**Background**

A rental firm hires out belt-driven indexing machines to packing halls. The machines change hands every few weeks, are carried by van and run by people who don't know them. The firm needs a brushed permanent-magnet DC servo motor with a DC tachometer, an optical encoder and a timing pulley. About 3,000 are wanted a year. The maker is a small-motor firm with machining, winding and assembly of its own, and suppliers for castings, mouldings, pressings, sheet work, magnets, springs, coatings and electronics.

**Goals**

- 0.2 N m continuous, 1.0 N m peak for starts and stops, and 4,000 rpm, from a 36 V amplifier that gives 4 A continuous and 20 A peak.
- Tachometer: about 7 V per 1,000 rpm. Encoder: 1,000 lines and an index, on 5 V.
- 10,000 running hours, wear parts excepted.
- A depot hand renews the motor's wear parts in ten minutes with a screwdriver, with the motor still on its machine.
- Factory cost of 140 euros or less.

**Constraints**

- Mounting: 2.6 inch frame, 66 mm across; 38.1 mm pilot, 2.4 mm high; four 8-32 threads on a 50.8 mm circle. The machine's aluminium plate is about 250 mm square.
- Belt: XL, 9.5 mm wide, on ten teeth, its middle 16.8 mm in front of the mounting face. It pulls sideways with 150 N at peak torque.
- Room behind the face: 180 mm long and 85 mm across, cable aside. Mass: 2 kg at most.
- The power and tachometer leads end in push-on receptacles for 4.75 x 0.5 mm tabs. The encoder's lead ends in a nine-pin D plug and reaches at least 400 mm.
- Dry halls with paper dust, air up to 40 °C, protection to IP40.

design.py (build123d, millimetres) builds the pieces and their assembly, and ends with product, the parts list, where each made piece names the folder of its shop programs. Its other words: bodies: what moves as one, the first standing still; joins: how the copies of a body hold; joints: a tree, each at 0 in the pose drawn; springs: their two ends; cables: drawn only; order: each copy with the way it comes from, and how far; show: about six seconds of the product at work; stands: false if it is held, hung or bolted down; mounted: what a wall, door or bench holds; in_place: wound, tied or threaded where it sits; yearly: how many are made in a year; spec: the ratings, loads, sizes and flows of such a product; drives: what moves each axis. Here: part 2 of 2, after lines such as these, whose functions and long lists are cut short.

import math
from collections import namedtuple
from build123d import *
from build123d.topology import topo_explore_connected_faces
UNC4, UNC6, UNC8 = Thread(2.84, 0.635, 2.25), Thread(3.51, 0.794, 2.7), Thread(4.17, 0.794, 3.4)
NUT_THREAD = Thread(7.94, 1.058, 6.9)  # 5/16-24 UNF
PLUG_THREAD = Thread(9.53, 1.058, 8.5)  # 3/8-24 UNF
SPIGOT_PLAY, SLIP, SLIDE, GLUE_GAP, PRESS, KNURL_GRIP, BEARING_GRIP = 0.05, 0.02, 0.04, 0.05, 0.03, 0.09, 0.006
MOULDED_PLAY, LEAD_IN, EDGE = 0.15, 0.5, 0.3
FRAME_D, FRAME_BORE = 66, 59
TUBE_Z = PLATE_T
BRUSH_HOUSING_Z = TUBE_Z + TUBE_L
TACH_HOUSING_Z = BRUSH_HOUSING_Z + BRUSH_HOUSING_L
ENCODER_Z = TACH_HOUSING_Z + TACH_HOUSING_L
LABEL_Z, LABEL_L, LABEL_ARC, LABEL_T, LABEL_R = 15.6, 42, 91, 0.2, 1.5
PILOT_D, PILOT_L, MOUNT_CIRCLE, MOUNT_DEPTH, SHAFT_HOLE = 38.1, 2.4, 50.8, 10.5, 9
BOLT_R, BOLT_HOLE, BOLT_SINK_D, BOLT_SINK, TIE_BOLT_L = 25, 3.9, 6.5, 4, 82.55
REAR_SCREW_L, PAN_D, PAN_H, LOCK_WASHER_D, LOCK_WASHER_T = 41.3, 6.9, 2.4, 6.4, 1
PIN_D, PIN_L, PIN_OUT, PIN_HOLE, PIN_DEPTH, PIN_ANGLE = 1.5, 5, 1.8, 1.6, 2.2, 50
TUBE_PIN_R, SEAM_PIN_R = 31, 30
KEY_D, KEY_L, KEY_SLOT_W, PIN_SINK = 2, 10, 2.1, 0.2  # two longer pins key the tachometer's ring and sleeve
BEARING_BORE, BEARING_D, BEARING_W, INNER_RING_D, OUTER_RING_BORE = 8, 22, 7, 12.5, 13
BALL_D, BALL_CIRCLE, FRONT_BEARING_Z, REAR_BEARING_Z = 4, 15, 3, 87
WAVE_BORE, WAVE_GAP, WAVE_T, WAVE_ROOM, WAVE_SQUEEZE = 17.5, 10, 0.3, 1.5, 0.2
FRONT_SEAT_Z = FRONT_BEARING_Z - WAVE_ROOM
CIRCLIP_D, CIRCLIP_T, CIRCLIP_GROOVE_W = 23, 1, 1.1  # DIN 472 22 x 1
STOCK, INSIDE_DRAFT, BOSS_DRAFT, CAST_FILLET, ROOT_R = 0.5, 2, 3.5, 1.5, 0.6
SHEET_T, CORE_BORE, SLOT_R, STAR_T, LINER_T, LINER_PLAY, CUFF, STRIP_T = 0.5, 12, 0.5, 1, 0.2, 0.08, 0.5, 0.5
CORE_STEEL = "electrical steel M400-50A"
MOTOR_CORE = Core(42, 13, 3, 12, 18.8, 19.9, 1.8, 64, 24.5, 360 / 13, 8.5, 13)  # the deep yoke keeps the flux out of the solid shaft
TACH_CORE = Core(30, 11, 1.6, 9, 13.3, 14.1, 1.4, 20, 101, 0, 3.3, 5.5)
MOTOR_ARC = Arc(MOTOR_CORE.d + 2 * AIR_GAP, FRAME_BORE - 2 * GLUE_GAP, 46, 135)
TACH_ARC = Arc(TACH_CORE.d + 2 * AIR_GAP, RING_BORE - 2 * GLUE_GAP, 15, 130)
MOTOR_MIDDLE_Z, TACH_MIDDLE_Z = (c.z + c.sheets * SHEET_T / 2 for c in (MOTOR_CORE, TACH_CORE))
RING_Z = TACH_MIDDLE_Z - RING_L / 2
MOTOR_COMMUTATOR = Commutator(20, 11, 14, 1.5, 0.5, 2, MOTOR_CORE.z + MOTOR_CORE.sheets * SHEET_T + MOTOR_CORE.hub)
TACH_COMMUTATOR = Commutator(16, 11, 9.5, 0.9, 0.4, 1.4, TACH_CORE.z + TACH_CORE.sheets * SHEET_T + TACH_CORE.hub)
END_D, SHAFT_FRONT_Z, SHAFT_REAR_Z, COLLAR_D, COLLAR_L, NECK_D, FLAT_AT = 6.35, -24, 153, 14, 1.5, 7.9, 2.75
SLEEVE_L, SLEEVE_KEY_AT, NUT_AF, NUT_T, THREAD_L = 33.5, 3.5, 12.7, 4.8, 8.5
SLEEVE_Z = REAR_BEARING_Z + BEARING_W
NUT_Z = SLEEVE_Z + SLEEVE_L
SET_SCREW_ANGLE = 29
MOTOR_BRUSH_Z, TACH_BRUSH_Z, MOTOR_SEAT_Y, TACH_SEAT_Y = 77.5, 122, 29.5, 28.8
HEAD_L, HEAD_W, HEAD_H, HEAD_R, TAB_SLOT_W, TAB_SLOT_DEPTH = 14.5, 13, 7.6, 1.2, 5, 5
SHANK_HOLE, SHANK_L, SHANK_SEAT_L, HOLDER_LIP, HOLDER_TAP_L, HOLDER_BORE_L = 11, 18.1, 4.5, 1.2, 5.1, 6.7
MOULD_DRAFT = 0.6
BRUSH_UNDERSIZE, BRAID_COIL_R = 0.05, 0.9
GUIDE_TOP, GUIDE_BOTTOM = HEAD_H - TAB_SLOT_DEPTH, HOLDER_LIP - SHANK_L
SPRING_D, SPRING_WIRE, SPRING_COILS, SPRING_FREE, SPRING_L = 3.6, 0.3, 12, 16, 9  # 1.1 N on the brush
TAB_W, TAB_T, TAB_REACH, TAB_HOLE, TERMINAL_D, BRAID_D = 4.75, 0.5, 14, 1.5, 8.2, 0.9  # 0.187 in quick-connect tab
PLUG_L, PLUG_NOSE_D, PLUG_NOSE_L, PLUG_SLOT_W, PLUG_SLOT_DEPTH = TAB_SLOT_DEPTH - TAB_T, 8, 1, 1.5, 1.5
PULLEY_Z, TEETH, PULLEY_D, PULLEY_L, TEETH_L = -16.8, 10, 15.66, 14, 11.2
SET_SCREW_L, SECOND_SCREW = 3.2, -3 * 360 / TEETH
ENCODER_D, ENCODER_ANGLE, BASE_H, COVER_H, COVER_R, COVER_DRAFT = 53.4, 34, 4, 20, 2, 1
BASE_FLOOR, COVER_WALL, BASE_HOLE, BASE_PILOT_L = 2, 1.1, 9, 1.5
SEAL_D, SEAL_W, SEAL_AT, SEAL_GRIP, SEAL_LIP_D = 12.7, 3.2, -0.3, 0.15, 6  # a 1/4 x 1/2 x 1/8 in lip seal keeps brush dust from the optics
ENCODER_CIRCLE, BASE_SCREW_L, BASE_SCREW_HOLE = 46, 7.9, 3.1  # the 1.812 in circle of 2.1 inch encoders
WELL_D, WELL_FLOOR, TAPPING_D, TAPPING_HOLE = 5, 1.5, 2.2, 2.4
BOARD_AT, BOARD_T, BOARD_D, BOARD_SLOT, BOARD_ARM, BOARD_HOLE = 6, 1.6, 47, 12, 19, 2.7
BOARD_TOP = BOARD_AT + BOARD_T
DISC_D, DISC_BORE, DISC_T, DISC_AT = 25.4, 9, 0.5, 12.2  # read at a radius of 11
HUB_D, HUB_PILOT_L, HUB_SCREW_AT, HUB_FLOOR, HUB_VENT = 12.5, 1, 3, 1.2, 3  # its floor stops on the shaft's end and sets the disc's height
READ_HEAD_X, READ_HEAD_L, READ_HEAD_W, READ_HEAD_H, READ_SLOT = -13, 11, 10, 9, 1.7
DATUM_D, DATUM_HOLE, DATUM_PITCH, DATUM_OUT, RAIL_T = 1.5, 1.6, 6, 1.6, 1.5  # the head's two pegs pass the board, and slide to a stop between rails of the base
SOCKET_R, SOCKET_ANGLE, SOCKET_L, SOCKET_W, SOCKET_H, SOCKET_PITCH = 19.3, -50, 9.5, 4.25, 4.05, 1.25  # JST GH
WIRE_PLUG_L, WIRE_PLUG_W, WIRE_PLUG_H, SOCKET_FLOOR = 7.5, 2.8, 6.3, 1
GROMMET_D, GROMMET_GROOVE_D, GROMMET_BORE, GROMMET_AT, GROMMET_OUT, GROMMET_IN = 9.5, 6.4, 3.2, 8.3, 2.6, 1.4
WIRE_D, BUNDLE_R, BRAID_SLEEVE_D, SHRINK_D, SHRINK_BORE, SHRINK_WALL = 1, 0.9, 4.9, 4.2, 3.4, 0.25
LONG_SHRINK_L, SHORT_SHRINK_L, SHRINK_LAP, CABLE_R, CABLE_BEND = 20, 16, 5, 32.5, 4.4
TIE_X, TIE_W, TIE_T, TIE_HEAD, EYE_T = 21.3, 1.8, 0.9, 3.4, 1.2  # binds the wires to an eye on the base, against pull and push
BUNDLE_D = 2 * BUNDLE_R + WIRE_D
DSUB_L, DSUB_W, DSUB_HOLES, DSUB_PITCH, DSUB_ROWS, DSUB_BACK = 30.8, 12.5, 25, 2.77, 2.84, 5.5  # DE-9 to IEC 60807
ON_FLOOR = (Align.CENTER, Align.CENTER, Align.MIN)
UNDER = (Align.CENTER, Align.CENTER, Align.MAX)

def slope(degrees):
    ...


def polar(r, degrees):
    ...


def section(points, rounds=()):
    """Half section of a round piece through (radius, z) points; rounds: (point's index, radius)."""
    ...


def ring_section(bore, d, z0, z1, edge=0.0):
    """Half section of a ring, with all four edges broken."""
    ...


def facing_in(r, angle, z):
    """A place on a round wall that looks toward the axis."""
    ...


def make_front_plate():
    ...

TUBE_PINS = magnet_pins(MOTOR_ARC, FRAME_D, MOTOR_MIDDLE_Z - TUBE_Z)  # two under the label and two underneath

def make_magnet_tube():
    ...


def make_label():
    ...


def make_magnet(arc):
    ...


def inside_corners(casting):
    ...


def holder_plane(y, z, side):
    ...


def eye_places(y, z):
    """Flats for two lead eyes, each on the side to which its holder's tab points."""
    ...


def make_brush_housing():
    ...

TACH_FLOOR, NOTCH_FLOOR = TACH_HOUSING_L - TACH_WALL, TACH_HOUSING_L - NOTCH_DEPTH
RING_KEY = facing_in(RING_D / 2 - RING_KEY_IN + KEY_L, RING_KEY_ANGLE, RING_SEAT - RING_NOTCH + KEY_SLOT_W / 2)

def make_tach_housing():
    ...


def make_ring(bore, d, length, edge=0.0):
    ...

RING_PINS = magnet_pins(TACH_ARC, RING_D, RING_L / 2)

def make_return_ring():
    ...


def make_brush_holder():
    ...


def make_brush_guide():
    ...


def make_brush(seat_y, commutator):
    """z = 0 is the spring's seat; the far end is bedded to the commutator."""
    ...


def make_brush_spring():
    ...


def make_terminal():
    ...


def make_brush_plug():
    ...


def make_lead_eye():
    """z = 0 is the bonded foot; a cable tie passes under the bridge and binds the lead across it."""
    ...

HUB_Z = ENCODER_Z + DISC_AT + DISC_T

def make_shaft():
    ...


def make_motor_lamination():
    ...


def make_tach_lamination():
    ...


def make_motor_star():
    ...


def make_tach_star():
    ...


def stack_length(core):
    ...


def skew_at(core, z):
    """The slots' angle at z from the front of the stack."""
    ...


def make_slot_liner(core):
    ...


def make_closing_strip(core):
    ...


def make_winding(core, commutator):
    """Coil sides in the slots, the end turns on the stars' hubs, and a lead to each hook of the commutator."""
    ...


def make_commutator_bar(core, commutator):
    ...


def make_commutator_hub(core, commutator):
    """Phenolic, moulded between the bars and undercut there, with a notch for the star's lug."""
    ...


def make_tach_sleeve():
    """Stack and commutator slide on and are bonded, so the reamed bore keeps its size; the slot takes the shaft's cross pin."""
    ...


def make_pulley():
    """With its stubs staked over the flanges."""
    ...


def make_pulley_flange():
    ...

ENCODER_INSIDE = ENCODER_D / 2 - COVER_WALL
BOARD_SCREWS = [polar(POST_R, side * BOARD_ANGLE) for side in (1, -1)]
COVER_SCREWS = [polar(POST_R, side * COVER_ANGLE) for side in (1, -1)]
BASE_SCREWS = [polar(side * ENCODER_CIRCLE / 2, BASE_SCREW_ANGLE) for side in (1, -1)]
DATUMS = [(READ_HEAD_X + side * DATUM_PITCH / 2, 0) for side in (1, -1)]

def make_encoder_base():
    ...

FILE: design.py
def make_shaft_seal():
    """Open toward the brushes, and drawn at its free size."""
    r, lip, web = SEAL_D / 2, SEAL_LIP_D / 2, SEAL_W - 0.9
    case = [(r - 1, web), (r - 1, 0), (r - EDGE, 0), (r, EDGE), (r, SEAL_W), (lip + 1, SEAL_W)]
    with BuildPart() as seal:
        revolve(section(case + [(lip, 0.9), (lip, 0.6), (lip + 0.7, 0.6), (lip + 1.4, web)]), Axis.Z)
    return seal.part


def grommet_notch():
    """Open to the cover's rim, so that the wired grommet slides in."""
    r, at = GROMMET_GROOVE_D / 2, GROMMET_AT - BASE_H
    with BuildPart() as notch:
        with BuildSketch(Plane.YZ.offset(ENCODER_INSIDE - 2)):
            with Locations((0, at)):
                Circle(r)
            Polygon((-r, at), (-r - 0.1, -1), (r + 0.1, -1), (r, at), align=None)
        extrude(amount=6)
    return notch.part


WELL_BOTTOM = BOARD_TOP - BASE_H


def well_radius(z):
    return WELL_D / 2 + slope(MOULD_DRAFT) * (z - WELL_BOTTOM)


def make_encoder_cover():
    r, lean, roof = ENCODER_D / 2, slope(COVER_DRAFT), COVER_H - COVER_WALL
    cup = [(r, 0), (r - lean * COVER_H, COVER_H), (0, COVER_H), (0, roof), (ENCODER_INSIDE - lean * roof, roof), (ENCODER_INSIDE, 0)]
    floor = WELL_BOTTOM + WELL_FLOOR
    with BuildPart() as cover:
        revolve(section(cup, [(1, COVER_R), (4, COVER_R - COVER_WALL)]), Axis.Z)
        add(grommet_notch(), mode=Mode.SUBTRACT)
        with Locations(*((x, y, WELL_BOTTOM) for x, y in COVER_SCREWS)):  # wells for the screws
            Cone(well_radius(WELL_BOTTOM) + COVER_WALL, well_radius(COVER_H) + COVER_WALL, COVER_H - WELL_BOTTOM, align=ON_FLOOR)
            Cylinder(TAPPING_HOLE / 2, WELL_FLOOR, align=ON_FLOOR, mode=Mode.SUBTRACT)
        fillet(inside_corners(cover.part).filter_by(lambda edge: edge.is_closed and WELL_D / 2 < edge.radius < WELL_D), ROOT_R)
        with Locations(*((x, y, floor) for x, y in COVER_SCREWS)):
            Cone(well_radius(floor), well_radius(COVER_H), COVER_H - floor, align=ON_FLOOR, mode=Mode.SUBTRACT)
    return cover.part


def board_outline():
    """A horseshoe, which slides in under the code disc."""
    with BuildSketch() as outline:
        Circle(BOARD_D / 2)
        Circle(BOARD_SLOT / 2, mode=Mode.SUBTRACT)
        Rectangle(BOARD_D, BOARD_SLOT, align=(Align.MIN, Align.CENTER), mode=Mode.SUBTRACT)
        with Locations((BOARD_ARM, 0)):
            Rectangle(BOARD_D, BOARD_D, align=(Align.MIN, Align.CENTER), mode=Mode.SUBTRACT)
        fillet(outline.vertices().group_by(Axis.X)[-1], 1)
    return outline.sketch


def make_encoder_board():
    with BuildPart() as board:
        extrude(board_outline(), BOARD_T)
        with Locations(*BOARD_SCREWS, *COVER_SCREWS):
            Hole(BOARD_HOLE / 2)
        with Locations(*DATUMS):
            Hole(DATUM_HOLE / 2)
    return board.part


def make_read_head():
    with BuildPart() as head:
        Box(READ_HEAD_L, READ_HEAD_W, READ_HEAD_H, align=ON_FLOOR)
        chamfer(head.edges().group_by(Axis.Z)[-1], LEAD_IN)
        with Locations((-DISC_D / 2 - 1 - READ_HEAD_X, 0, DISC_AT + DISC_T / 2 - BOARD_TOP)):
            Box(READ_HEAD_L, READ_HEAD_W, READ_SLOT, align=(Align.MIN, Align.CENTER, Align.CENTER), mode=Mode.SUBTRACT)
        with GridLocations(DATUM_PITCH, 0, 2, 1):
            Cylinder(DATUM_D / 2, BOARD_T + DATUM_OUT, align=UNDER)
        chamfer(head.edges().group_by(Axis.Z)[0], EDGE)
    return head.part


HUB_DEPTH = SHAFT_REAR_Z - HUB_Z
HUB_L = HUB_DEPTH + HUB_FLOOR


def hub_profile():
    r, pilot = HUB_D / 2, (DISC_BORE - GLUE_GAP) / 2
    return [(pilot - EDGE, -HUB_PILOT_L), (pilot, EDGE - HUB_PILOT_L), (pilot, 0), (r, 0), (r, HUB_L - EDGE), (r - EDGE, HUB_L)]


def make_disc_hub():
    bore = END_D / 2
    with BuildPart() as hub:
        revolve(section([(bore, EDGE - HUB_PILOT_L), (bore + EDGE, -HUB_PILOT_L), *hub_profile(), (HUB_VENT / 2, HUB_L), (HUB_VENT / 2, HUB_DEPTH), (bore, HUB_DEPTH)]), Axis.Z)
        with Locations((0, 0, HUB_SCREW_AT)):
            Cylinder(UNC4.d / 2, HUB_D, rotation=(0, 90, 0), align=ON_FLOOR, mode=Mode.SUBTRACT)
    return hub.part


def make_socket():
    with BuildPart() as socket:
        Box(SOCKET_L, SOCKET_W, SOCKET_H, align=ON_FLOOR)
        with Locations((0, 0, SOCKET_FLOOR)):
            add(wire_plug_body(), mode=Mode.SUBTRACT)
    return socket.part


def wire_plug_body():
    with BuildPart() as plug:
        Box(WIRE_PLUG_L, WIRE_PLUG_W, WIRE_PLUG_H, align=ON_FLOOR)
        with Locations((0, WIRE_PLUG_W / 2)):  # the key
            Box(WIRE_PLUG_L / 3, 0.8, WIRE_PLUG_H, align=ON_FLOOR)
    return plug.part


def make_wire_plug():
    with BuildPart() as plug:
        add(wire_plug_body())
        with Locations((0, 0, WIRE_PLUG_H)), GridLocations(SOCKET_PITCH, 0, 5, 1):
            Cylinder(WIRE_D / 2, 2, align=UNDER, mode=Mode.SUBTRACT)
    return plug.part


GROMMET_GROOVE_END = COVER_WALL + 0.45


def make_grommet():
    """z = 0 is the cover's outer face."""
    r, groove, bore, inner = GROMMET_D / 2, GROMMET_GROOVE_D / 2, GROMMET_BORE / 2, -GROMMET_GROOVE_END
    outline = [(bore, GROMMET_OUT), (r, GROMMET_OUT), (r, 0.1), (groove, 0.1), (groove, inner), (r, inner), (r, inner - GROMMET_IN), (bore, inner - GROMMET_IN)]
    with BuildPart() as grommet:
        revolve(section(outline, [(0, 0.8), (1, 0.8), (6, 0.6)]), Axis.Z)
    return grommet.part


def make_cable_tie():
    """Round the wires on its z axis, and round the eye's bridge beside them, toward x."""
    with BuildSketch() as held:
        Circle(BUNDLE_D / 2)
        Rectangle(BUNDLE_D / 2 + EYE_T, BUNDLE_D, align=(Align.MIN, Align.CENTER))
    with BuildPart() as tie:
        extrude(offset(held.sketch, TIE_T, mode=Mode.PRIVATE) - held.sketch, TIE_W / 2, both=True)
        with Locations((0, (BUNDLE_D + TIE_T + TIE_HEAD) / 2)):
            Box(TIE_HEAD, TIE_HEAD, TIE_HEAD)
    return tie.part


def make_shrink_tube(length):
    """From the wires at z = 0, over the end of the braid."""
    lap, wide = length - SHRINK_LAP, BRAID_SLEEVE_D / 2
    with BuildPart() as tube:
        revolve(section([(SHRINK_BORE / 2, 0), (SHRINK_D / 2, 0), (wide + SHRINK_WALL, lap), (wide + SHRINK_WALL, length), (wide, length), (wide, lap)]), Axis.Z)
    return tube.part


def d_shape(length, width):
    with BuildSketch() as shape:
        Trapezoid(length + width * slope(10), width, 80)
        fillet(shape.vertices(), 2.4)
    return shape.sketch


# Pins 1 to 9: seen on the pins with the long row up, pin 1 is on the left
DSUB_PINS = [((2 - k) * DSUB_PITCH, -DSUB_ROWS / 2) for k in range(5)] + [((1.5 - k) * DSUB_PITCH, DSUB_ROWS / 2) for k in range(4)]


def make_d_plug():
    with BuildPart() as plug:
        with BuildSketch():
            RectangleRounded(DSUB_L, DSUB_W, 1)
            with GridLocations(DSUB_HOLES, 0, 2, 1):
                Circle(1.55, mode=Mode.SUBTRACT)
        extrude(amount=1)
        extrude(d_shape(17.8, 9.2), 7)
        extrude(d_shape(19.3, 10.8), -DSUB_BACK)
        extrude(Pos(0, 0, 1) * d_shape(16.9, 8.3), 6, mode=Mode.SUBTRACT)
        with Locations(*DSUB_PINS):
            Cylinder(0.5, 6, align=ON_FLOOR)
        with Locations(*((x, y, -DSUB_BACK) for x, y in DSUB_PINS)):
            Cylinder(0.9, 2, align=ON_FLOOR, mode=Mode.SUBTRACT)
    return plug.part


# ---- Standard parts

def shank(d, length):
    return section([(0, 0), (d / 2, 0), (d / 2, 0.12 * d - length), (0.38 * d, -length), (0, -length)])


def hex_socket(key, top, depth):
    with BuildPart() as socket:
        with BuildSketch(Plane.XY.offset(top)):
            RegularPolygon(key / 2, 6, major_radius=False)
        extrude(amount=-depth)
    return socket.part


def make_cap_screw(thread, length, head_d, key):
    with BuildPart() as screw:
        Cylinder(head_d / 2, thread.d, align=ON_FLOOR)
        chamfer(screw.edges().sort_by(Axis.Z)[-1], 0.1 * thread.d)
        revolve(shank(thread.d, length), Axis.Z)
        add(hex_socket(key, thread.d, 0.55 * thread.d), mode=Mode.SUBTRACT)
    return screw.part


def make_set_screw(thread, key):
    with BuildPart() as screw:
        revolve(shank(thread.d, SET_SCREW_L), Axis.Z)
        add(hex_socket(key, 0, SET_SCREW_L / 2), mode=Mode.SUBTRACT)
    return screw.part


def make_pan_screw(d, length, head_d, head_h):
    with BuildPart() as screw:
        Cylinder(head_d / 2, head_h, align=ON_FLOOR)
        fillet(screw.edges().sort_by(Axis.Z)[-1], 0.55 * head_h)
        revolve(shank(d, length), Axis.Z)
        with Locations((0, 0, head_h)), PolarLocations(0, 2, angular_range=180):
            Box(head_d / 2, head_d / 8, 0.6 * head_h, align=UNDER, mode=Mode.SUBTRACT)
    return screw.part


def make_tapping_screw(length):
    return make_pan_screw(TAPPING_D, length, 4.2, 1.8)


def make_lock_washer():
    with BuildPart() as washer:
        revolve(ring_section(UNC6.d + 0.2, LOCK_WASHER_D, 0, LOCK_WASHER_T, 0.15), Axis.Z, 352)
    return washer.part


def make_nut():
    with BuildPart() as nut:
        with BuildSketch():
            RegularPolygon(NUT_AF / 2, 6, major_radius=False)
        extrude(amount=NUT_T)
        Hole(NUT_THREAD.d / 2)
    return nut.part


def ball_track(play=0.0):
    return Pos(0, 0, BEARING_W / 2) * Torus(BALL_CIRCLE / 2, BALL_D / 2 + play, mode=Mode.PRIVATE)


def make_inner_ring():
    with BuildPart() as ring:
        revolve(ring_section(BEARING_BORE, INNER_RING_D, 0, BEARING_W, EDGE), Axis.Z)
        add(ball_track(SLIP), mode=Mode.SUBTRACT)
    return ring.part


def make_outer_ring():
    with BuildPart() as ring:
        revolve(ring_section(OUTER_RING_BORE, BEARING_D, 0, BEARING_W, EDGE), Axis.Z)
        add(ball_track())
    return ring.part


def make_roll_pin(d, length):
    with BuildPart() as pin:
        revolve(ring_section(0.6 * d, d, 0, length, 0.1), Axis.Z, 330)
    return pin.part


def make_circlip():
    with BuildPart() as clip:
        with BuildSketch():
            Circle(CIRCLIP_D / 2)
            with Locations((0.5, 0)):
                Circle(CIRCLIP_D / 2 - 2, mode=Mode.SUBTRACT)
            with Locations(polar(9.3, 22), polar(9.3, -22)):
                Circle(2.1)
                Circle(1, mode=Mode.SUBTRACT)
            Rectangle(CIRCLIP_D, 4, align=(Align.MIN, Align.CENTER), mode=Mode.SUBTRACT)
        extrude(amount=CIRCLIP_T)
    return clip.part


def make_wave_washer():
    """Three waves and a gap: it springs open and clings in its bore."""
    swing = (WAVE_ROOM + WAVE_SQUEEZE - WAVE_T) / 2
    rims = [Edge.make_spline([Vector(*polar(d / 2, a), swing * (1 - math.cos(math.radians(3 * a)))) for a in range(WAVE_GAP // 2, 360, WAVE_GAP)]) for d in (WAVE_BORE, BEARING_D)]
    with BuildPart() as washer:
        add(Solid.extrude(Face.make_surface_from_curves(*rims), (0, 0, WAVE_T)))
    return washer.part


# ---- Places

ROLL = math.degrees(math.asin(FRAME_D / 2 / math.hypot(HEAD_L / 2, MOTOR_SEAT_Y + HEAD_H)) - math.atan2(HEAD_L / 2, MOTOR_SEAT_Y + HEAD_H))
MOTOR = Pos(0, 0, FRAME_D / 2) * Rot(ROLL, 0, 0) * Rot(0, -90, 0)
ROTOR = MOTOR * Rot(0, 0, SET_SCREW_ANGLE)
ENCODER = MOTOR * Pos(0, 0, ENCODER_Z) * Rot(0, 0, ENCODER_ANGLE)
SOCKET_TURN = SOCKET_ANGLE - 90
SOCKET_PINS = [(k - 2) * SOCKET_PITCH for k in range(5)]  # pins 1 to 5, along the socket's x
SOCKET = ENCODER * Pos(*polar(SOCKET_R, SOCKET_ANGLE), BOARD_TOP) * Rot(0, 0, SOCKET_TURN)
HOLDERS = [MOTOR * holder_plane(y, z, side) for y, z in ((MOTOR_SEAT_Y, MOTOR_BRUSH_Z), (TACH_SEAT_Y, TACH_BRUSH_Z)) for side in (1, -1)]
LEAD_EYES = [MOTOR * place for y, z in ((MOTOR_SEAT_Y, MOTOR_BRUSH_Z), (TACH_SEAT_Y, TACH_BRUSH_Z)) for place in eye_places(y, z)]
LONG_SHRINK = ENCODER * Pos(CABLE_R, 0, GROMMET_AT + CABLE_BEND - 1.5)
SHORT_SHRINK = Location(Plane((59, 49, 2.7), x_dir=(1, 0, 0), z_dir=(0, -1, 0)))
D_PLUG = Pos(9.5, 101, DSUB_W / 2) * Rot(0, 0, -6) * Location(Plane((0, 0, 0), x_dir=(0, 1, 0), z_dir=(-1, 0, 0)))
OUTWARD = Rot(0, 90, 0)
FLIP = Rot(180, 0, 0)


def at(z, frame=MOTOR):
    return frame * Pos(0, 0, z)


def sheet_places(core):
    return [at(core.z + k * SHEET_T, ROTOR) * Rot(0, 0, skew_at(core, (k + 0.5) * SHEET_T)) for k in range(core.sheets)]


def star_places(core):
    length = stack_length(core)
    return [at(core.z, ROTOR) * Rot(0, 0, skew_at(core, -STAR_T / 2)) * FLIP, at(core.z + length, ROTOR) * Rot(0, 0, skew_at(core, length + STAR_T / 2))]


def slot_places(core, z):
    return [at(z, ROTOR) * Rot(0, 0, 360 * k / core.slots) for k in range(core.slots)]


def copies(piece, places):
    return [place * piece for place in places]


def point(place, x=0.0, y=0.0, z=0.0):
    return (place * Pos(x, y, z)).position


def way(place, x=0.0, y=0.0, z=0.0):
    return (point(place, x, y, z) - point(place)).normalized()


# ---- Wiring

BRAID_COURSE = [(-175, -6.5, 60), (-190, -2, 48), (-200.5, -3, 33), (-202, -8, 19.5), (-195, -15, 9.5), (-179.5, -24.5, 4), (-159.5, -33.5, 2.7), (-136.5, -39.5, 2.7), (-104, -45, 2.7),
                (-73, -49, 2.7), (-42, -50, 2.7), (-17, -47.5, 2.7), (4, -40.5, 2.7), (24, -29, 2.7), (39.5, -12.5, 2.7), (52, 9, 2.7)]
LOOSE_COURSE = [(57.5, 61, 6), (48, 63.5, 9), (37.5, 68, 12), (34, 85, 12)]
LOOSE_SPREAD, FAN, FAN_PITCH = 1.7, (29.5, 101.5, 9.5), 1.5
WIRE_COLOURS = ("red", "black", "yellow", "blue", "orange")  # 5 V, ground, A, B, index: pins 1 to 5 at both ends


def smooth(before, points, after):
    row = [Vector(p) for p in (before, *points, after)]
    return [(b, ((c - b).normalized() + (b - a).normalized()).normalized()) for a, b, c in zip(row, row[1:], row[2:])]


def braid():
    start, end = point(LONG_SHRINK, z=LONG_SHRINK_L), point(SHORT_SHRINK, z=SHORT_SHRINK_L)
    return [(point(LONG_SHRINK, z=LONG_SHRINK_L - SHRINK_LAP), way(LONG_SHRINK, z=1)), (start, way(LONG_SHRINK, z=1)), *smooth(start, BRAID_COURSE, end),
            (end, way(SHORT_SHRINK, z=-1)), (point(SHORT_SHRINK, z=SHORT_SHRINK_L - SHRINK_LAP), way(SHORT_SHRINK, z=-1))]


def wire(k):
    a, b = polar(BUNDLE_R, 90 + 360 * k / len(WIRE_COLOURS))
    shift, pin, top = point(ENCODER, b, a, -b) - point(ENCODER), SOCKET_PINS[k], SOCKET_FLOOR + WIRE_PLUG_H
    inside = [(point(SOCKET, pin, 0, top - 2), way(SOCKET, z=1)), (point(SOCKET, pin, 0, top), way(SOCKET, z=1)), (point(ENCODER, 15 - pin / 2, -7.5 - pin / 3, 20), way(ENCODER, 1, 3, 0)),
              (point(ENCODER, 16.6, -1, 14.3) + shift, way(ENCODER, 0, 1, -5)), (point(ENCODER, TIE_X - TIE_W / 4, 0, GROMMET_AT) + shift, way(ENCODER, x=1)),
              (point(ENCODER, CABLE_R - CABLE_BEND, 0, GROMMET_AT) + shift, way(ENCODER, x=1)), (point(ENCODER, CABLE_R, 0, GROMMET_AT + CABLE_BEND) + shift, way(ENCODER, z=1))]
    sleeved = [(p + Vector(0, 0, b) + d.cross(Vector(0, 0, 1)).normalized() * a, d) for p, d in braid()[1:-1] + [(point(SHORT_SHRINK), way(SHORT_SHRINK, z=-1))]]
    x, y = DSUB_PINS[k]
    spread, mouth = Vector(a, a, b) * LOOSE_SPREAD, point(D_PLUG, x, y, -DSUB_BACK - 1)
    fan = Vector(FAN) + Vector(FAN_PITCH / 2, FAN_PITCH, 0) * (2 - k)
    loose = smooth(sleeved[-1][0], [Vector(p) + spread for p in LOOSE_COURSE] + [fan], mouth)
    return inside + sleeved + loose + [(mouth, way(D_PLUG, z=1)), (point(D_PLUG, x, y, 2 - DSUB_BACK), way(D_PLUG, z=1))]


def cable(d, finish, course):
    return {"d": d, "finish": finish, "through": [["frame", list(p), list(direction)] for p, direction in course]}


def shunt(holder):
    """Coiled inside the spring, with slack for 4 mm of brush wear, and soldered into the terminal's hole."""
    foot, top, out = point(holder, z=GUIDE_TOP - SPRING_L), point(holder, z=GUIDE_TOP), way(holder, z=1)
    coil = [point(holder, *polar(BRAID_COIL_R * min(1, (6 - abs(k)) / 3), 60 * k), GUIDE_TOP - SPRING_L / 2 + 0.65 * k) for k in range(-5, 6)]
    return [(foot, out), *smooth(foot, coil, top), (top, out), (point(holder, z=GUIDE_TOP + TAB_T / 2), out)]


if __name__ == "__main__":
    plug, roll_pin = make_brush_plug(), make_roll_pin(PIN_D, PIN_L)
    bearings = [at(FRONT_BEARING_Z), at(REAR_BEARING_Z)]
    poles, bolts = [Rot(0, 0, 90), Rot(0, 0, -90)], [MOTOR * Pos(BOLT_R, 0), MOTOR * Pos(-BOLT_R, 0)]
    tube_pin, seam_pin = MOTOR * Pos(*polar(TUBE_PIN_R, PIN_ANGLE)), MOTOR * Pos(*polar(SEAM_PIN_R, PIN_ANGLE))
    notch_z, pulley, hub = TACH_HOUSING_Z + NOTCH_FLOOR, at(PULLEY_Z, ROTOR), at(HUB_Z, ROTOR)
    spring_seats, plug_seats = [at(GUIDE_TOP - SPRING_L, h) for h in HOLDERS], [at(GUIDE_TOP + TAB_T, h) for h in HOLDERS]
    assembly = Compound(children=[
        MOTOR * make_front_plate(),  # Front plate-1
        at(TUBE_Z) * make_magnet_tube(),  # Magnet tube-1
        at(LABEL_Z) * make_label(),  # Label-1
        at(BRUSH_HOUSING_Z) * make_brush_housing(),  # Brush housing-1
        at(TACH_HOUSING_Z) * make_tach_housing(),  # Tach housing-1
        *copies(make_magnet(MOTOR_ARC), [at(MOTOR_MIDDLE_Z) * pole for pole in poles]),  # Motor magnet
        at(RING_Z) * make_return_ring(),  # Return ring-1
        *copies(make_magnet(TACH_ARC), [at(TACH_MIDDLE_Z) * pole for pole in poles]),  # Tach magnet
        *copies(roll_pin, [at(TUBE_Z - PIN_OUT, tube_pin), at(BRUSH_HOUSING_Z + PIN_OUT - PIN_L, tube_pin), at(TACH_HOUSING_Z + PIN_OUT - PIN_L, seam_pin)]),  # Roll pin
        *copies(roll_pin, [at(z) * pin for z, pins in ((TUBE_Z, TUBE_PINS), (RING_Z, RING_PINS)) for pin in pins]),  # Roll pin
        *copies(make_roll_pin(KEY_D, KEY_L), [at(TACH_HOUSING_Z) * RING_KEY, at(SLEEVE_Z, ROTOR) * facing_in(KEY_L / 2, 0, SLEEVE_KEY_AT)]),  # Key pin
        *copies(make_cap_screw(UNC6, TIE_BOLT_L, 5.7, 2.78), [at(BOLT_SINK, bolt) * FLIP for bolt in bolts]),  # Tie bolt
        *copies(make_lock_washer(), [at(notch_z, bolt) * Rot(0, 0, 180) for bolt in bolts]),  # Lock washer
        *copies(make_pan_screw(UNC6.d, REAR_SCREW_L, PAN_D, PAN_H), [at(notch_z + LOCK_WASHER_T, bolt) for bolt in bolts]),  # Rear screw
        *copies(make_outer_ring(), bearings),  # Bearing outer ring
        *copies(make_inner_ring(), bearings),  # Bearing inner ring
        at(FRONT_SEAT_Z - WAVE_SQUEEZE / 2) * make_wave_washer(),  # Wave washer-1
        at(REAR_BEARING_Z - CIRCLIP_T) * make_circlip(),  # Circlip-1
        *copies(make_brush_holder(), HOLDERS),  # Brush holder
        *copies(make_brush_guide(), [at(GUIDE_BOTTOM, h) for h in HOLDERS]),  # Brush guide
        *copies(make_brush(MOTOR_SEAT_Y, MOTOR_COMMUTATOR), spring_seats[:2]),  # Motor brush
        *copies(make_brush(TACH_SEAT_Y, TACH_COMMUTATOR), spring_seats[2:]),  # Tach brush
        *copies(make_brush_spring(), spring_seats),  # Brush spring
        *copies(make_terminal(), [at(GUIDE_TOP, h) for h in HOLDERS]),  # Terminal
        *copies(plug, plug_seats[::2]),  # Red brush plug
        *copies(plug, plug_seats[1::2]),  # Black brush plug
        *copies(make_lead_eye(), LEAD_EYES),  # Lead eye
        ROTOR * make_shaft(),  # Shaft-1
        *copies(make_motor_lamination(), sheet_places(MOTOR_CORE)),  # Motor lamination
        *copies(make_motor_star(), star_places(MOTOR_CORE)),  # Motor star
        *copies(make_slot_liner(MOTOR_CORE), slot_places(MOTOR_CORE, MOTOR_CORE.z)),  # Motor slot liner
        *copies(make_closing_strip(MOTOR_CORE), slot_places(MOTOR_CORE, MOTOR_CORE.z)),  # Motor closing strip
        at(MOTOR_CORE.z, ROTOR) * make_winding(MOTOR_CORE, MOTOR_COMMUTATOR),  # Motor winding-1
        at(MOTOR_COMMUTATOR.z, ROTOR) * make_commutator_hub(MOTOR_CORE, MOTOR_COMMUTATOR),  # Motor commutator hub-1
        *copies(make_commutator_bar(MOTOR_CORE, MOTOR_COMMUTATOR), slot_places(MOTOR_CORE, MOTOR_COMMUTATOR.z)),  # Motor commutator bar
        at(SLEEVE_Z, ROTOR) * make_tach_sleeve(),  # Tach sleeve-1
        *copies(make_tach_lamination(), sheet_places(TACH_CORE)),  # Tach lamination
        *copies(make_tach_star(), star_places(TACH_CORE)),  # Tach star
        *copies(make_slot_liner(TACH_CORE), slot_places(TACH_CORE, TACH_CORE.z)),  # Tach slot liner
        *copies(make_closing_strip(TACH_CORE), slot_places(TACH_CORE, TACH_CORE.z)),  # Tach closing strip
        at(TACH_CORE.z, ROTOR) * make_winding(TACH_CORE, TACH_COMMUTATOR),  # Tach winding-1
        at(TACH_COMMUTATOR.z, ROTOR) * make_commutator_hub(TACH_CORE, TACH_COMMUTATOR),  # Tach commutator hub-1
        *copies(make_commutator_bar(TACH_CORE, TACH_COMMUTATOR), slot_places(TACH_CORE, TACH_COMMUTATOR.z)),  # Tach commutator bar
        at(NUT_Z, ROTOR) * make_nut(),  # Tach nut-1
        pulley * make_pulley(),  # Pulley-1
        *copies(make_pulley_flange(), [at(TEETH_L / 2, pulley), at(TEETH_L / 2, pulley * FLIP)]),  # Pulley flange
        *copies(make_set_screw(UNC6, 1.59), [at(r + SET_SCREW_L, pulley * Rot(0, 0, a) * OUTWARD) for r, a in ((FLAT_AT, 0), ((END_D - SLIP) / 2, SECOND_SCREW))]),  # Pulley set screw
        ENCODER * make_encoder_base(),  # Encoder base-1
        at(SEAL_AT, ENCODER) * make_shaft_seal(),  # Shaft seal-1
        *copies(make_cap_screw(UNC4, BASE_SCREW_L, 4.6, 2.38), [ENCODER * Pos(x, y, BASE_FLOOR) for x, y in BASE_SCREWS]),  # Base screw
        hub * make_disc_hub(),  # Disc hub-1
        at(-DISC_T, hub) * make_ring(DISC_BORE, DISC_D, DISC_T),  # Code disc-1
        at(FLAT_AT + SET_SCREW_L, at(HUB_SCREW_AT, hub) * OUTWARD) * make_set_screw(UNC4, 1.27),  # Hub set screw-1
        at(BOARD_AT, ENCODER) * make_encoder_board(),  # Encoder board-1
        ENCODER * Pos(READ_HEAD_X, 0, BOARD_TOP) * make_read_head(),  # Read head-1
        SOCKET * make_socket(),  # Board socket-1
        at(SOCKET_FLOOR, SOCKET) * make_wire_plug(),  # Wire plug-1
        *copies(make_tapping_screw(6.5), [ENCODER * Pos(x, y, BOARD_TOP) for x, y in BOARD_SCREWS]),  # Board screw
        at(BASE_H, ENCODER) * make_encoder_cover(),  # Encoder cover-1
        *copies(make_tapping_screw(8), [ENCODER * Pos(x, y, BOARD_TOP + WELL_FLOOR) for x, y in COVER_SCREWS]),  # Cover screw
        ENCODER * Pos(ENCODER_D / 2, 0, GROMMET_AT) * OUTWARD * make_grommet(),  # Grommet-1
        ENCODER * Pos(TIE_X, 0, GROMMET_AT) * OUTWARD * make_cable_tie(),  # Cable tie-1
        LONG_SHRINK * make_shrink_tube(LONG_SHRINK_L),  # Long shrink tube-1
        SHORT_SHRINK * make_shrink_tube(SHORT_SHRINK_L),  # Short shrink tube-1
        D_PLUG * make_d_plug(),  # D plug-1
    ])


def named(name, count):
    return [f"{name}-{k + 1}" for k in range(count)]


def made(name, material, finish, **more):
    return {name: {"folder": name.lower().replace(" ", "_"), "material": material, "finish": finish, **more}}


def bought(name, what, material, finish, **more):
    return {name: {"bought": what, "material": material, "finish": finish, **more}}


def threads(male, thread, *spans):
    return [{"male": male, "d": thread.d, "pitch": thread.pitch, "from": list(a), "to": list(b)} for a, b in spans]


def screw_thread(thread, length, start=0):
    return threads(True, thread, ((0, 0, -start), (0, 0, -length)))


def armature_pieces(name, core, commutator, wire_name, copper_grams, bar_metal):
    unit = f"moulded hook commutator {commutator.d} x {commutator.bore} x {commutator.length}, {core.slots} {bar_metal} bars, with timing notch"
    return {**made(f"{name} lamination", CORE_STEEL, "dark steel"), **made(f"{name} star", "PBT-GF30", "#e8e4d0 plastic"),
            **bought(f"{name} slot liner", f"formed aramid paper slot liner {LINER_T} x {stack_length(core) + 2 * (STAR_T + CUFF):g}", "card", "#f0ead8 plastic"),
            **bought(f"{name} closing strip", f"aramid paper slot closing strip {STRIP_T} x {stack_length(core) + 2 * STAR_T:g}", "card", "#8a4a2a plastic"),
            **bought(f"{name} winding", wire_name, "copper", "copper", grams=copper_grams),
            **bought(f"{name} commutator hub", unit, "bakelite", "#3a2418 plastic"), **bought(f"{name} commutator bar", unit, "copper", "copper")}


def armature_copies(name, core):
    counts = {"lamination": core.sheets, "star": 2, "slot liner": core.slots, "closing strip": core.slots, "winding": 1, "commutator hub": 1, "commutator bar": core.slots}
    return [copy for piece, count in counts.items() for copy in named(f"{name} {piece}", count)]


def armature_joins(name, core, carrier, fit):
    """The sheets bond to each other by their varnish, and the winding's holds the strips."""
    winding, sheets = f"{name} winding-1", named(f"{name} lamination", core.sheets)
    return ([[a, b, "glue"] for a, b in zip(sheets, sheets[1:])] + [[copy, carrier, fit] for copy in (*sheets, f"{name} commutator hub-1")]
            + [[bar, winding, "solder"] for bar in named(f"{name} commutator bar", core.slots)] + [[strip, winding, "glue"] for strip in named(f"{name} closing strip", core.slots)])


FRONT, REAR = list(way(MOTOR, z=-1)), list(way(MOTOR, z=1))


def put(what, side, travel, **more):
    return {"put": what if isinstance(what, list) else [what], "from": list(side), "travel": travel, **more}


def stack_group(name, core):
    """The sheets are dropped over a mandrel with a blade in one slot, which gives them their skew, and are baked there into one stack. A sheet more or less brings it to its length."""
    first, *others = named(f"{name} lamination", core.sheets)
    return {"group": f"{name.lower()} stack", "steps": [{"put": [first]}, *(put(sheet, REAR, 5) for sheet in others)]}


def armature_steps(name, core, carrier, travel):
    """The liners key the stars to the stack, and the rear star keys the commutator."""
    helix = {"lead": 360 / core.skew * stack_length(core), "at": list(point(MOTOR))} if core.skew else {}
    return [{"put": [carrier]}, put(f"@{name.lower()} stack", REAR, travel), put(f"{name} star-1", FRONT, travel), put(f"{name} star-2", REAR, travel),
            put(named(f"{name} slot liner", core.slots), FRONT, stack_length(core) + 5, **helix), put([f"{name} commutator hub-1", *named(f"{name} commutator bar", core.slots)], REAR, travel),
            {"put": [f"{name} winding-1"], "in_place": "wound"}, put(named(f"{name} closing strip", core.slots), FRONT, stack_length(core) + 12, **helix)]


def pin_steps(first, places):
    return [put(f"Roll pin-{first + k}", way(MOTOR * place, z=-1), 10) for k, place in enumerate(places)]


def holder_steps(*numbers):
    holders = [put(f"{piece}-{n}", way(HOLDERS[n - 1], z=1), 30) for n in numbers for piece in ("Brush holder", "Brush guide")]
    return holders + [put(f"Lead eye-{n}", way(LEAD_EYES[n - 1], z=1), 20) for n in numbers]


def brush_steps(n, brush, plug):
    return [put(copy, way(HOLDERS[n - 1], z=1), 35) for copy in (brush, f"Brush spring-{n}", f"Terminal-{n}", plug)]


product = {
    "name": "PM DC servo motor with tachometer and encoder",
    "yearly": 3000,
    "pieces": {
        **made("Front plate", "aluminium 6061-T6", "aluminium"),
        **made("Magnet tube", "mild steel S235", "black paint"),
        **made("Label", "PET", "white plastic", flexible=True),

        **made("Brush housing", "aluminium A380", "aluminium"),
        **made("Tach housing", "aluminium A380", "aluminium"),
        **made("Return ring", "mild steel S235", "zinc steel"),
        **made("Brush holder", "PBT-GF30", "black plastic", threads=threads(False, PLUG_THREAD, ((0, 0, HEAD_H), (0, 0, HEAD_H - HOLDER_TAP_L)))),
        **made("Brush guide", "brass C260", "brass"),
        **made("Brush spring", "stainless steel 304", "stainless steel"),
        **made("Terminal", "brass C260", "tin"),
        **{f"{colour} brush plug": {"folder": "brush_plug", "material": "PA6", "finish": finish, "threads": threads(True, PLUG_THREAD, ((0, 0, PLUG_L), (0, 0, PLUG_NOSE_L)))}
           for colour, finish in (("Red", "#d02030 plastic"), ("Black", "black plastic"))},
        **made("Shaft", "steel C45", "steel"),
        **made("Tach sleeve", "free-cutting steel 11SMnPb30", "dark steel"),
        **made("Pulley", "aluminium 6061-T6", "aluminium", set=True),
        **made("Pulley flange", "steel DC01", "zinc steel"),
        **made("Encoder base", "PBT-GF30", "#262827 plastic"),
        **made("Encoder cover", "ABS", "black plastic"),
        **made("Encoder board", "FR4", "green plastic"),
        **made("Disc hub", "aluminium 6061-T6", "aluminium"),
        **armature_pieces("Motor", MOTOR_CORE, MOTOR_COMMUTATOR, "enamelled copper wire 0.56, grade 1, 13 coils of 23 turns, 36 V 4 A, 20 A peak", 97, "copper"),
        **armature_pieces("Tach", TACH_CORE, TACH_COMMUTATOR, "enamelled copper wire 0.10, 11 coils of 190 turns, 7 V per 1000 rpm", 11, "silvered copper"),
        **bought("Motor magnet", "ferrite arc magnet C8, 59 x 43 x 46, 135 degrees", "ferrite", "#38383a plastic", grams=108),
        **bought("Tach magnet", "Alnico 3 arc magnet, 41 x 31 x 15, 130 degrees", "steel", "dark steel", grams=21),  # Alnico stands as steel
        **bought("Motor brush", "copper-graphite brush 6 x 4 x 13 with braid, 4 A, 20 A peak", "graphite", "#3c3430 plastic", grams=1.2),
        **bought("Tach brush", "silver-graphite brush 6 x 4 x 15 with braid", "graphite", "#55555a plastic", grams=1.5),
        **bought("Lead eye", "moulded cable-tie eye 9 x 7 x 4.2, for ties up to 2.6 wide", "PA6", "black plastic"),
        "Bearing outer ring": {"bought": "BEARING 608"},
        "Bearing inner ring": {"bought": "BEARING 608"},
        **bought("Wave washer", "gap-type wave spring for a 608 bearing, 22 x 17.5 x 0.3, clings in its bore, 2.2 high when free, 30 N at 1.5", "spring steel", "blackened steel", flexible=True),
        **bought("Circlip", "internal circlip DIN 472 22 x 1", "spring steel", "blackened steel", flexible=True),
        **bought("Roll pin", "spring pin ISO 8752 1.5 x 5", "spring steel", "blackened steel"),
        **bought("Key pin", "spring pin ISO 8752 2 x 10", "spring steel", "blackened steel"),
        **bought("Shaft seal", "rotary lip seal 1/4 x 1/2 x 1/8 in, NBR, greased, without spring", "rubber NBR", "black rubber"),
        **bought("Tie bolt", "socket head cap screw 6-32 x 3 1/4 with locking patch", "steel", "blackened steel", threads=screw_thread(UNC6, TIE_BOLT_L, TIE_BOLT_L - 19)),
        **bought("Rear screw", "pan head screw 6-32 x 1 5/8, cross recess", "steel", "zinc steel", threads=screw_thread(UNC6, REAR_SCREW_L)),
        **bought("Lock washer", "heavy split lock washer No. 6", "steel", "zinc steel"),
        **bought("Tach nut", "hex jam nut 5/16-24 with locking patch", "steel", "zinc steel", threads=threads(False, NUT_THREAD, ((0, 0, 0), (0, 0, NUT_T)))),
        **bought("Pulley set screw", "socket set screw 6-32 x 1/8 with locking patch", "steel", "blackened steel", threads=screw_thread(UNC6, SET_SCREW_L)),
        **bought("Hub set screw", "socket set screw 4-40 x 1/8 with locking patch", "steel", "blackened steel", threads=screw_thread(UNC4, SET_SCREW_L)),
        **bought("Base screw", "socket head cap screw 4-40 x 5/16 with locking patch", "steel", "blackened steel", threads=screw_thread(UNC4, BASE_SCREW_L)),
        "Board screw": {"bought": "TAPPING 2.2x6.5"},
        "Cover screw": {"bought": "TAPPING 2.2x8"},
        **bought("Code disc", "glass code disc 25.4 x 9 x 0.5, 1000 lines and index", "glass", "clear", grams=0.6),
        **bought("Read head", "slotted optical encoder sensor with locating pegs, 3 amplified push-pull channels, 100 kHz, 5 V 16 mA", "PC", "black plastic", grams=1.5),
        **bought("Board socket", "JST GH socket BM05B-GHS-TBT, 5 pins, 1 A", "PA6", "#ece6d2 plastic", grams=0.2),
        **bought("Wire plug", "JST GH plug GHR-05V-S, 5 pins, 1 A", "PBT-GF30", "white plastic", grams=0.2),
        **bought("Grommet", "rubber grommet for a 6.4 hole, bore 3.2", "rubber", "black rubber"),
        **bought("Cable tie", "cable tie 1.8 x 71, cut short", "PA6", "white plastic"),
        **bought("Long shrink tube", "heat-shrink tube 6.4, 20 long", "TPE", "#2c2c2e rubber"),
        **bought("Short shrink tube", "heat-shrink tube 6.4, 16 long", "TPE", "#2c2c2e rubber"),
        **bought("D plug", "D-sub plug DE-9P, crimp contacts, 5 A", "steel", "zinc steel", grams=6),
    },
    "bodies": {
        "frame": ["Front plate-1"],
        "rotor": ["Shaft-1", *named("Bearing inner ring", 2), *armature_copies("Motor", MOTOR_CORE), *armature_copies("Tach", TACH_CORE), "Key pin-2", "Tach sleeve-1", "Tach nut-1",
                  "Pulley-1", *named("Pulley flange", 2), *named("Pulley set screw", 2), "Disc hub-1", "Code disc-1", "Hub set screw-1"],
    },
    "joins": [
        ["Label-1", "Magnet tube-1", "glue"],
        *([magnet, "Magnet tube-1", "glue"] for magnet in named("Motor magnet", 2)),
        *([magnet, "Return ring-1", "glue"] for magnet in named("Tach magnet", 2)),
        ["Return ring-1", "Tach housing-1", "glue"],
        *([pin, seat, "press"] for pin, seat in zip(named("Roll pin", 11), 2 * ["Magnet tube-1"] + ["Brush housing-1"] + 4 * ["Magnet tube-1"] + 4 * ["Return ring-1"])),
        ["Key pin-1", "Tach housing-1", "press"],
        ["Key pin-2", "Shaft-1", "press"],
        *([holder, housing, "glue"] for holder, housing in zip(named("Brush holder", 4), 2 * ["Brush housing-1"] + 2 * ["Tach housing-1"])),
        *([guide, holder, "glue"] for guide, holder in zip(named("Brush guide", 4), named("Brush holder", 4))),  # epoxy on the three closed sides
        *([eye, housing, "glue"] for eye, housing in zip(named("Lead eye", 4), 2 * ["Brush housing-1"] + 2 * ["Tach housing-1"])),
        ["Circlip-1", "Brush housing-1", "snap"],
        ["Wave washer-1", "Front plate-1", "press"],
        *([ring, "Shaft-1", "press"] for ring in named("Bearing inner ring", 2)),
        *armature_joins("Motor", MOTOR_CORE, "Shaft-1", "press"),
        *armature_joins("Tach", TACH_CORE, "Tach sleeve-1", "glue"),
        *(["Pulley-1", flange, "stake"] for flange in named("Pulley flange", 2)),
        ["Shaft seal-1", "Encoder base-1", "press"],
        ["Cable tie-1", "Encoder base-1", "tie"],
        ["Code disc-1", "Disc hub-1", "glue"],
        ["Read head-1", "Encoder board-1", "solder"],
        ["Board socket-1", "Encoder board-1", "solder"],
        ["Wire plug-1", "Board socket-1", "press"],
    ],
    "joints": [{"name": "shaft", "type": "hinge", "on": "frame", "moves": "rotor", "at": list(point(MOTOR)), "axis": FRONT}],
    # 598 conductors under 0.7 mWb a pole give 0.066 N m per ampere at 0.79 ohm; 4000 rpm takes 28 V, and at 4 A about 29 W leave through skin and mounting face
    "drives": [{"joint": "shaft", "by": ["Motor magnet-1", "Motor winding-1"], "rated": 0.2, "peak": 1.0, "speed": 24000, "brake": False}],
    "springs": [{"copy": spring, "from": ["frame", list(point(h, z=GUIDE_TOP - SPRING_L))], "to": ["frame", list(point(h, z=GUIDE_TOP))]} for spring, h in zip(named("Brush spring", 4), HOLDERS)],
    # Armature rail: 36 V, 4 A, 20 A peak, from the machine's amplifier to Terminal-1 (red, plus) and Terminal-2; on by braids and brushes to the commutator and winding.
    # Tachometer: 4180 conductors under 0.1 mWb give 7 V per 1000 rpm; 1 mA, by its brushes and braids to Terminal-3 (red, plus) and Terminal-4, for the amplifier's speed input.
    # Encoder rail: 5 V, 35 mA, from the controller by the D plug and the red and black wires to the board; yellow, blue and orange return A, B and index.
    # There is no brake or fan; the amplifier with its fuse and current limit, and the stop circuit that cuts its supply, stand in the machine's cabinet.
    "cables": [
        *(cable(WIRE_D, f"{colour} plastic", wire(k)) for k, colour in enumerate(WIRE_COLOURS)),
        cable(BRAID_SLEEVE_D, "black fabric", braid()),
        *(cable(BRAID_D, "copper", shunt(h)) for h in HOLDERS),
    ],
    "order": [
        {"group": "brush end", "steps": [{"put": ["Brush housing-1"]}, put(["Bearing outer ring-2", "Bearing inner ring-2"], FRONT, 35), put("Circlip-1", FRONT, 30), put("Roll pin-3", REAR, 10), *holder_steps(1, 2)]},
        stack_group("Motor", MOTOR_CORE),
        {"group": "armature", "steps": [*armature_steps("Motor", MOTOR_CORE, "Shaft-1", 140), put(["Bearing outer ring-1", "Bearing inner ring-1"], FRONT, 40)]},
        # The magnets go in alike and unmagnetised, and their epoxy also closes the pins' bores. Both fields are magnetised in the closed frame.
        {"group": "field", "steps": [{"put": ["Magnet tube-1"]}, *pin_steps(4, TUBE_PINS), put(named("Motor magnet", 2), REAR, 55), put("Roll pin-1", FRONT, 10), put("Roll pin-2", REAR, 10)]},
        {"group": "front end", "steps": [{"put": ["Front plate-1"]}, put("Wave washer-1", REAR, 15)]},
        stack_group("Tach", TACH_CORE),
        {"group": "tach armature", "steps": armature_steps("Tach", TACH_CORE, "Tach sleeve-1", 35)},
        {"group": "tach field", "steps": [{"put": ["Return ring-1"]}, *pin_steps(8, RING_PINS), put(named("Tach magnet", 2), FRONT, 20)]},
        {"group": "tach end", "steps": [{"put": ["Tach housing-1"]}, put("Key pin-1", way(MOTOR * RING_KEY, z=-1), 15), put("@tach field", FRONT, 25), *holder_steps(3, 4)]},
        {"group": "sealed base", "steps": [{"put": ["Encoder base-1"]}, put("Shaft seal-1", REAR, 20)]},
        {"group": "code wheel", "steps": [{"put": ["Disc hub-1"]}, put("Code disc-1", FRONT, 10)]},
        {"group": "board", "steps": [{"put": ["Encoder board-1"]}, put(["Read head-1", "Board socket-1"], REAR, 15)]},
        {"group": "pulley", "steps": [{"put": ["Pulley-1"]}, put("Pulley flange-1", REAR, 10), put("Pulley flange-2", FRONT, 10)]},
        {"put": ["@brush end"]},
        put("@armature", FRONT, 100),
        put("@field", FRONT, 100),
        put("@front end", FRONT, 40),
        put(named("Tie bolt", 2), FRONT, 95),
        put("Key pin-2", way(ROTOR, x=1), 40),
        put("@tach armature", REAR, 65),
        put("Tach nut-1", REAR, 30),
        put("@tach end", REAR, 65),
        put(named("Lock washer", 2), REAR, 15),
        put(named("Rear screw", 2), REAR, 55),
        *brush_steps(1, "Motor brush-1", "Red brush plug-1"),
        *brush_steps(2, "Motor brush-2", "Black brush plug-1"),
        *brush_steps(3, "Tach brush-1", "Red brush plug-2"),
        *brush_steps(4, "Tach brush-2", "Black brush plug-2"),
        put("@sealed base", REAR, 25),
        put(named("Base screw", 2), REAR, 20),
        put("@code wheel", REAR, 15),
        put("Hub set screw-1", way(ROTOR, x=1), 30),
        put("@board", way(ENCODER, x=-1), 55),
        put(named("Board screw", 2), REAR, 20),
        put("Wire plug-1", REAR, 15),
        put("Grommet-1", REAR, 15),
        {"put": ["Cable tie-1"], "in_place": "tied"},
        put("Encoder cover-1", REAR, 25),
        put(named("Cover screw", 2), REAR, 30),
        put("Long shrink tube-1", REAR, 25),
        put(["Short shrink tube-1", "D plug-1"], (0, 0, 1), 20),
        put("@pulley", FRONT, 20),
        put("Pulley set screw-1", way(ROTOR, x=1), 15),
        put("Pulley set screw-2", way(ROTOR, *polar(1, SECOND_SCREW)), 15),
        put("Label-1", way(MOTOR, x=1), 15),
    ],
    "show": [{"move": {"shaft": 90}, "seconds": 0.7}, {"move": {"shaft": 180}, "seconds": 0.7}, {"move": {"shaft": 1080}, "seconds": 2.4}, {"move": {"shaft": 0}, "seconds": 2.4}],
    "stands": False,
    "mounted": ["Front plate-1"],
    "spec": {
        "grams": 1600,
        "volts": 36,
        # The belt's pull at peak torque
        "loads": [{"on": "Pulley-1", "newtons": 150, "way": [0, 0, -1], "at": list(point(MOTOR, z=PULLEY_Z))}, {"joint": "shaft", "newton_metres": 1.0}],
        "mates": [["Front plate-1", f"PCD {MOUNT_CIRCLE}"]],
    },
}
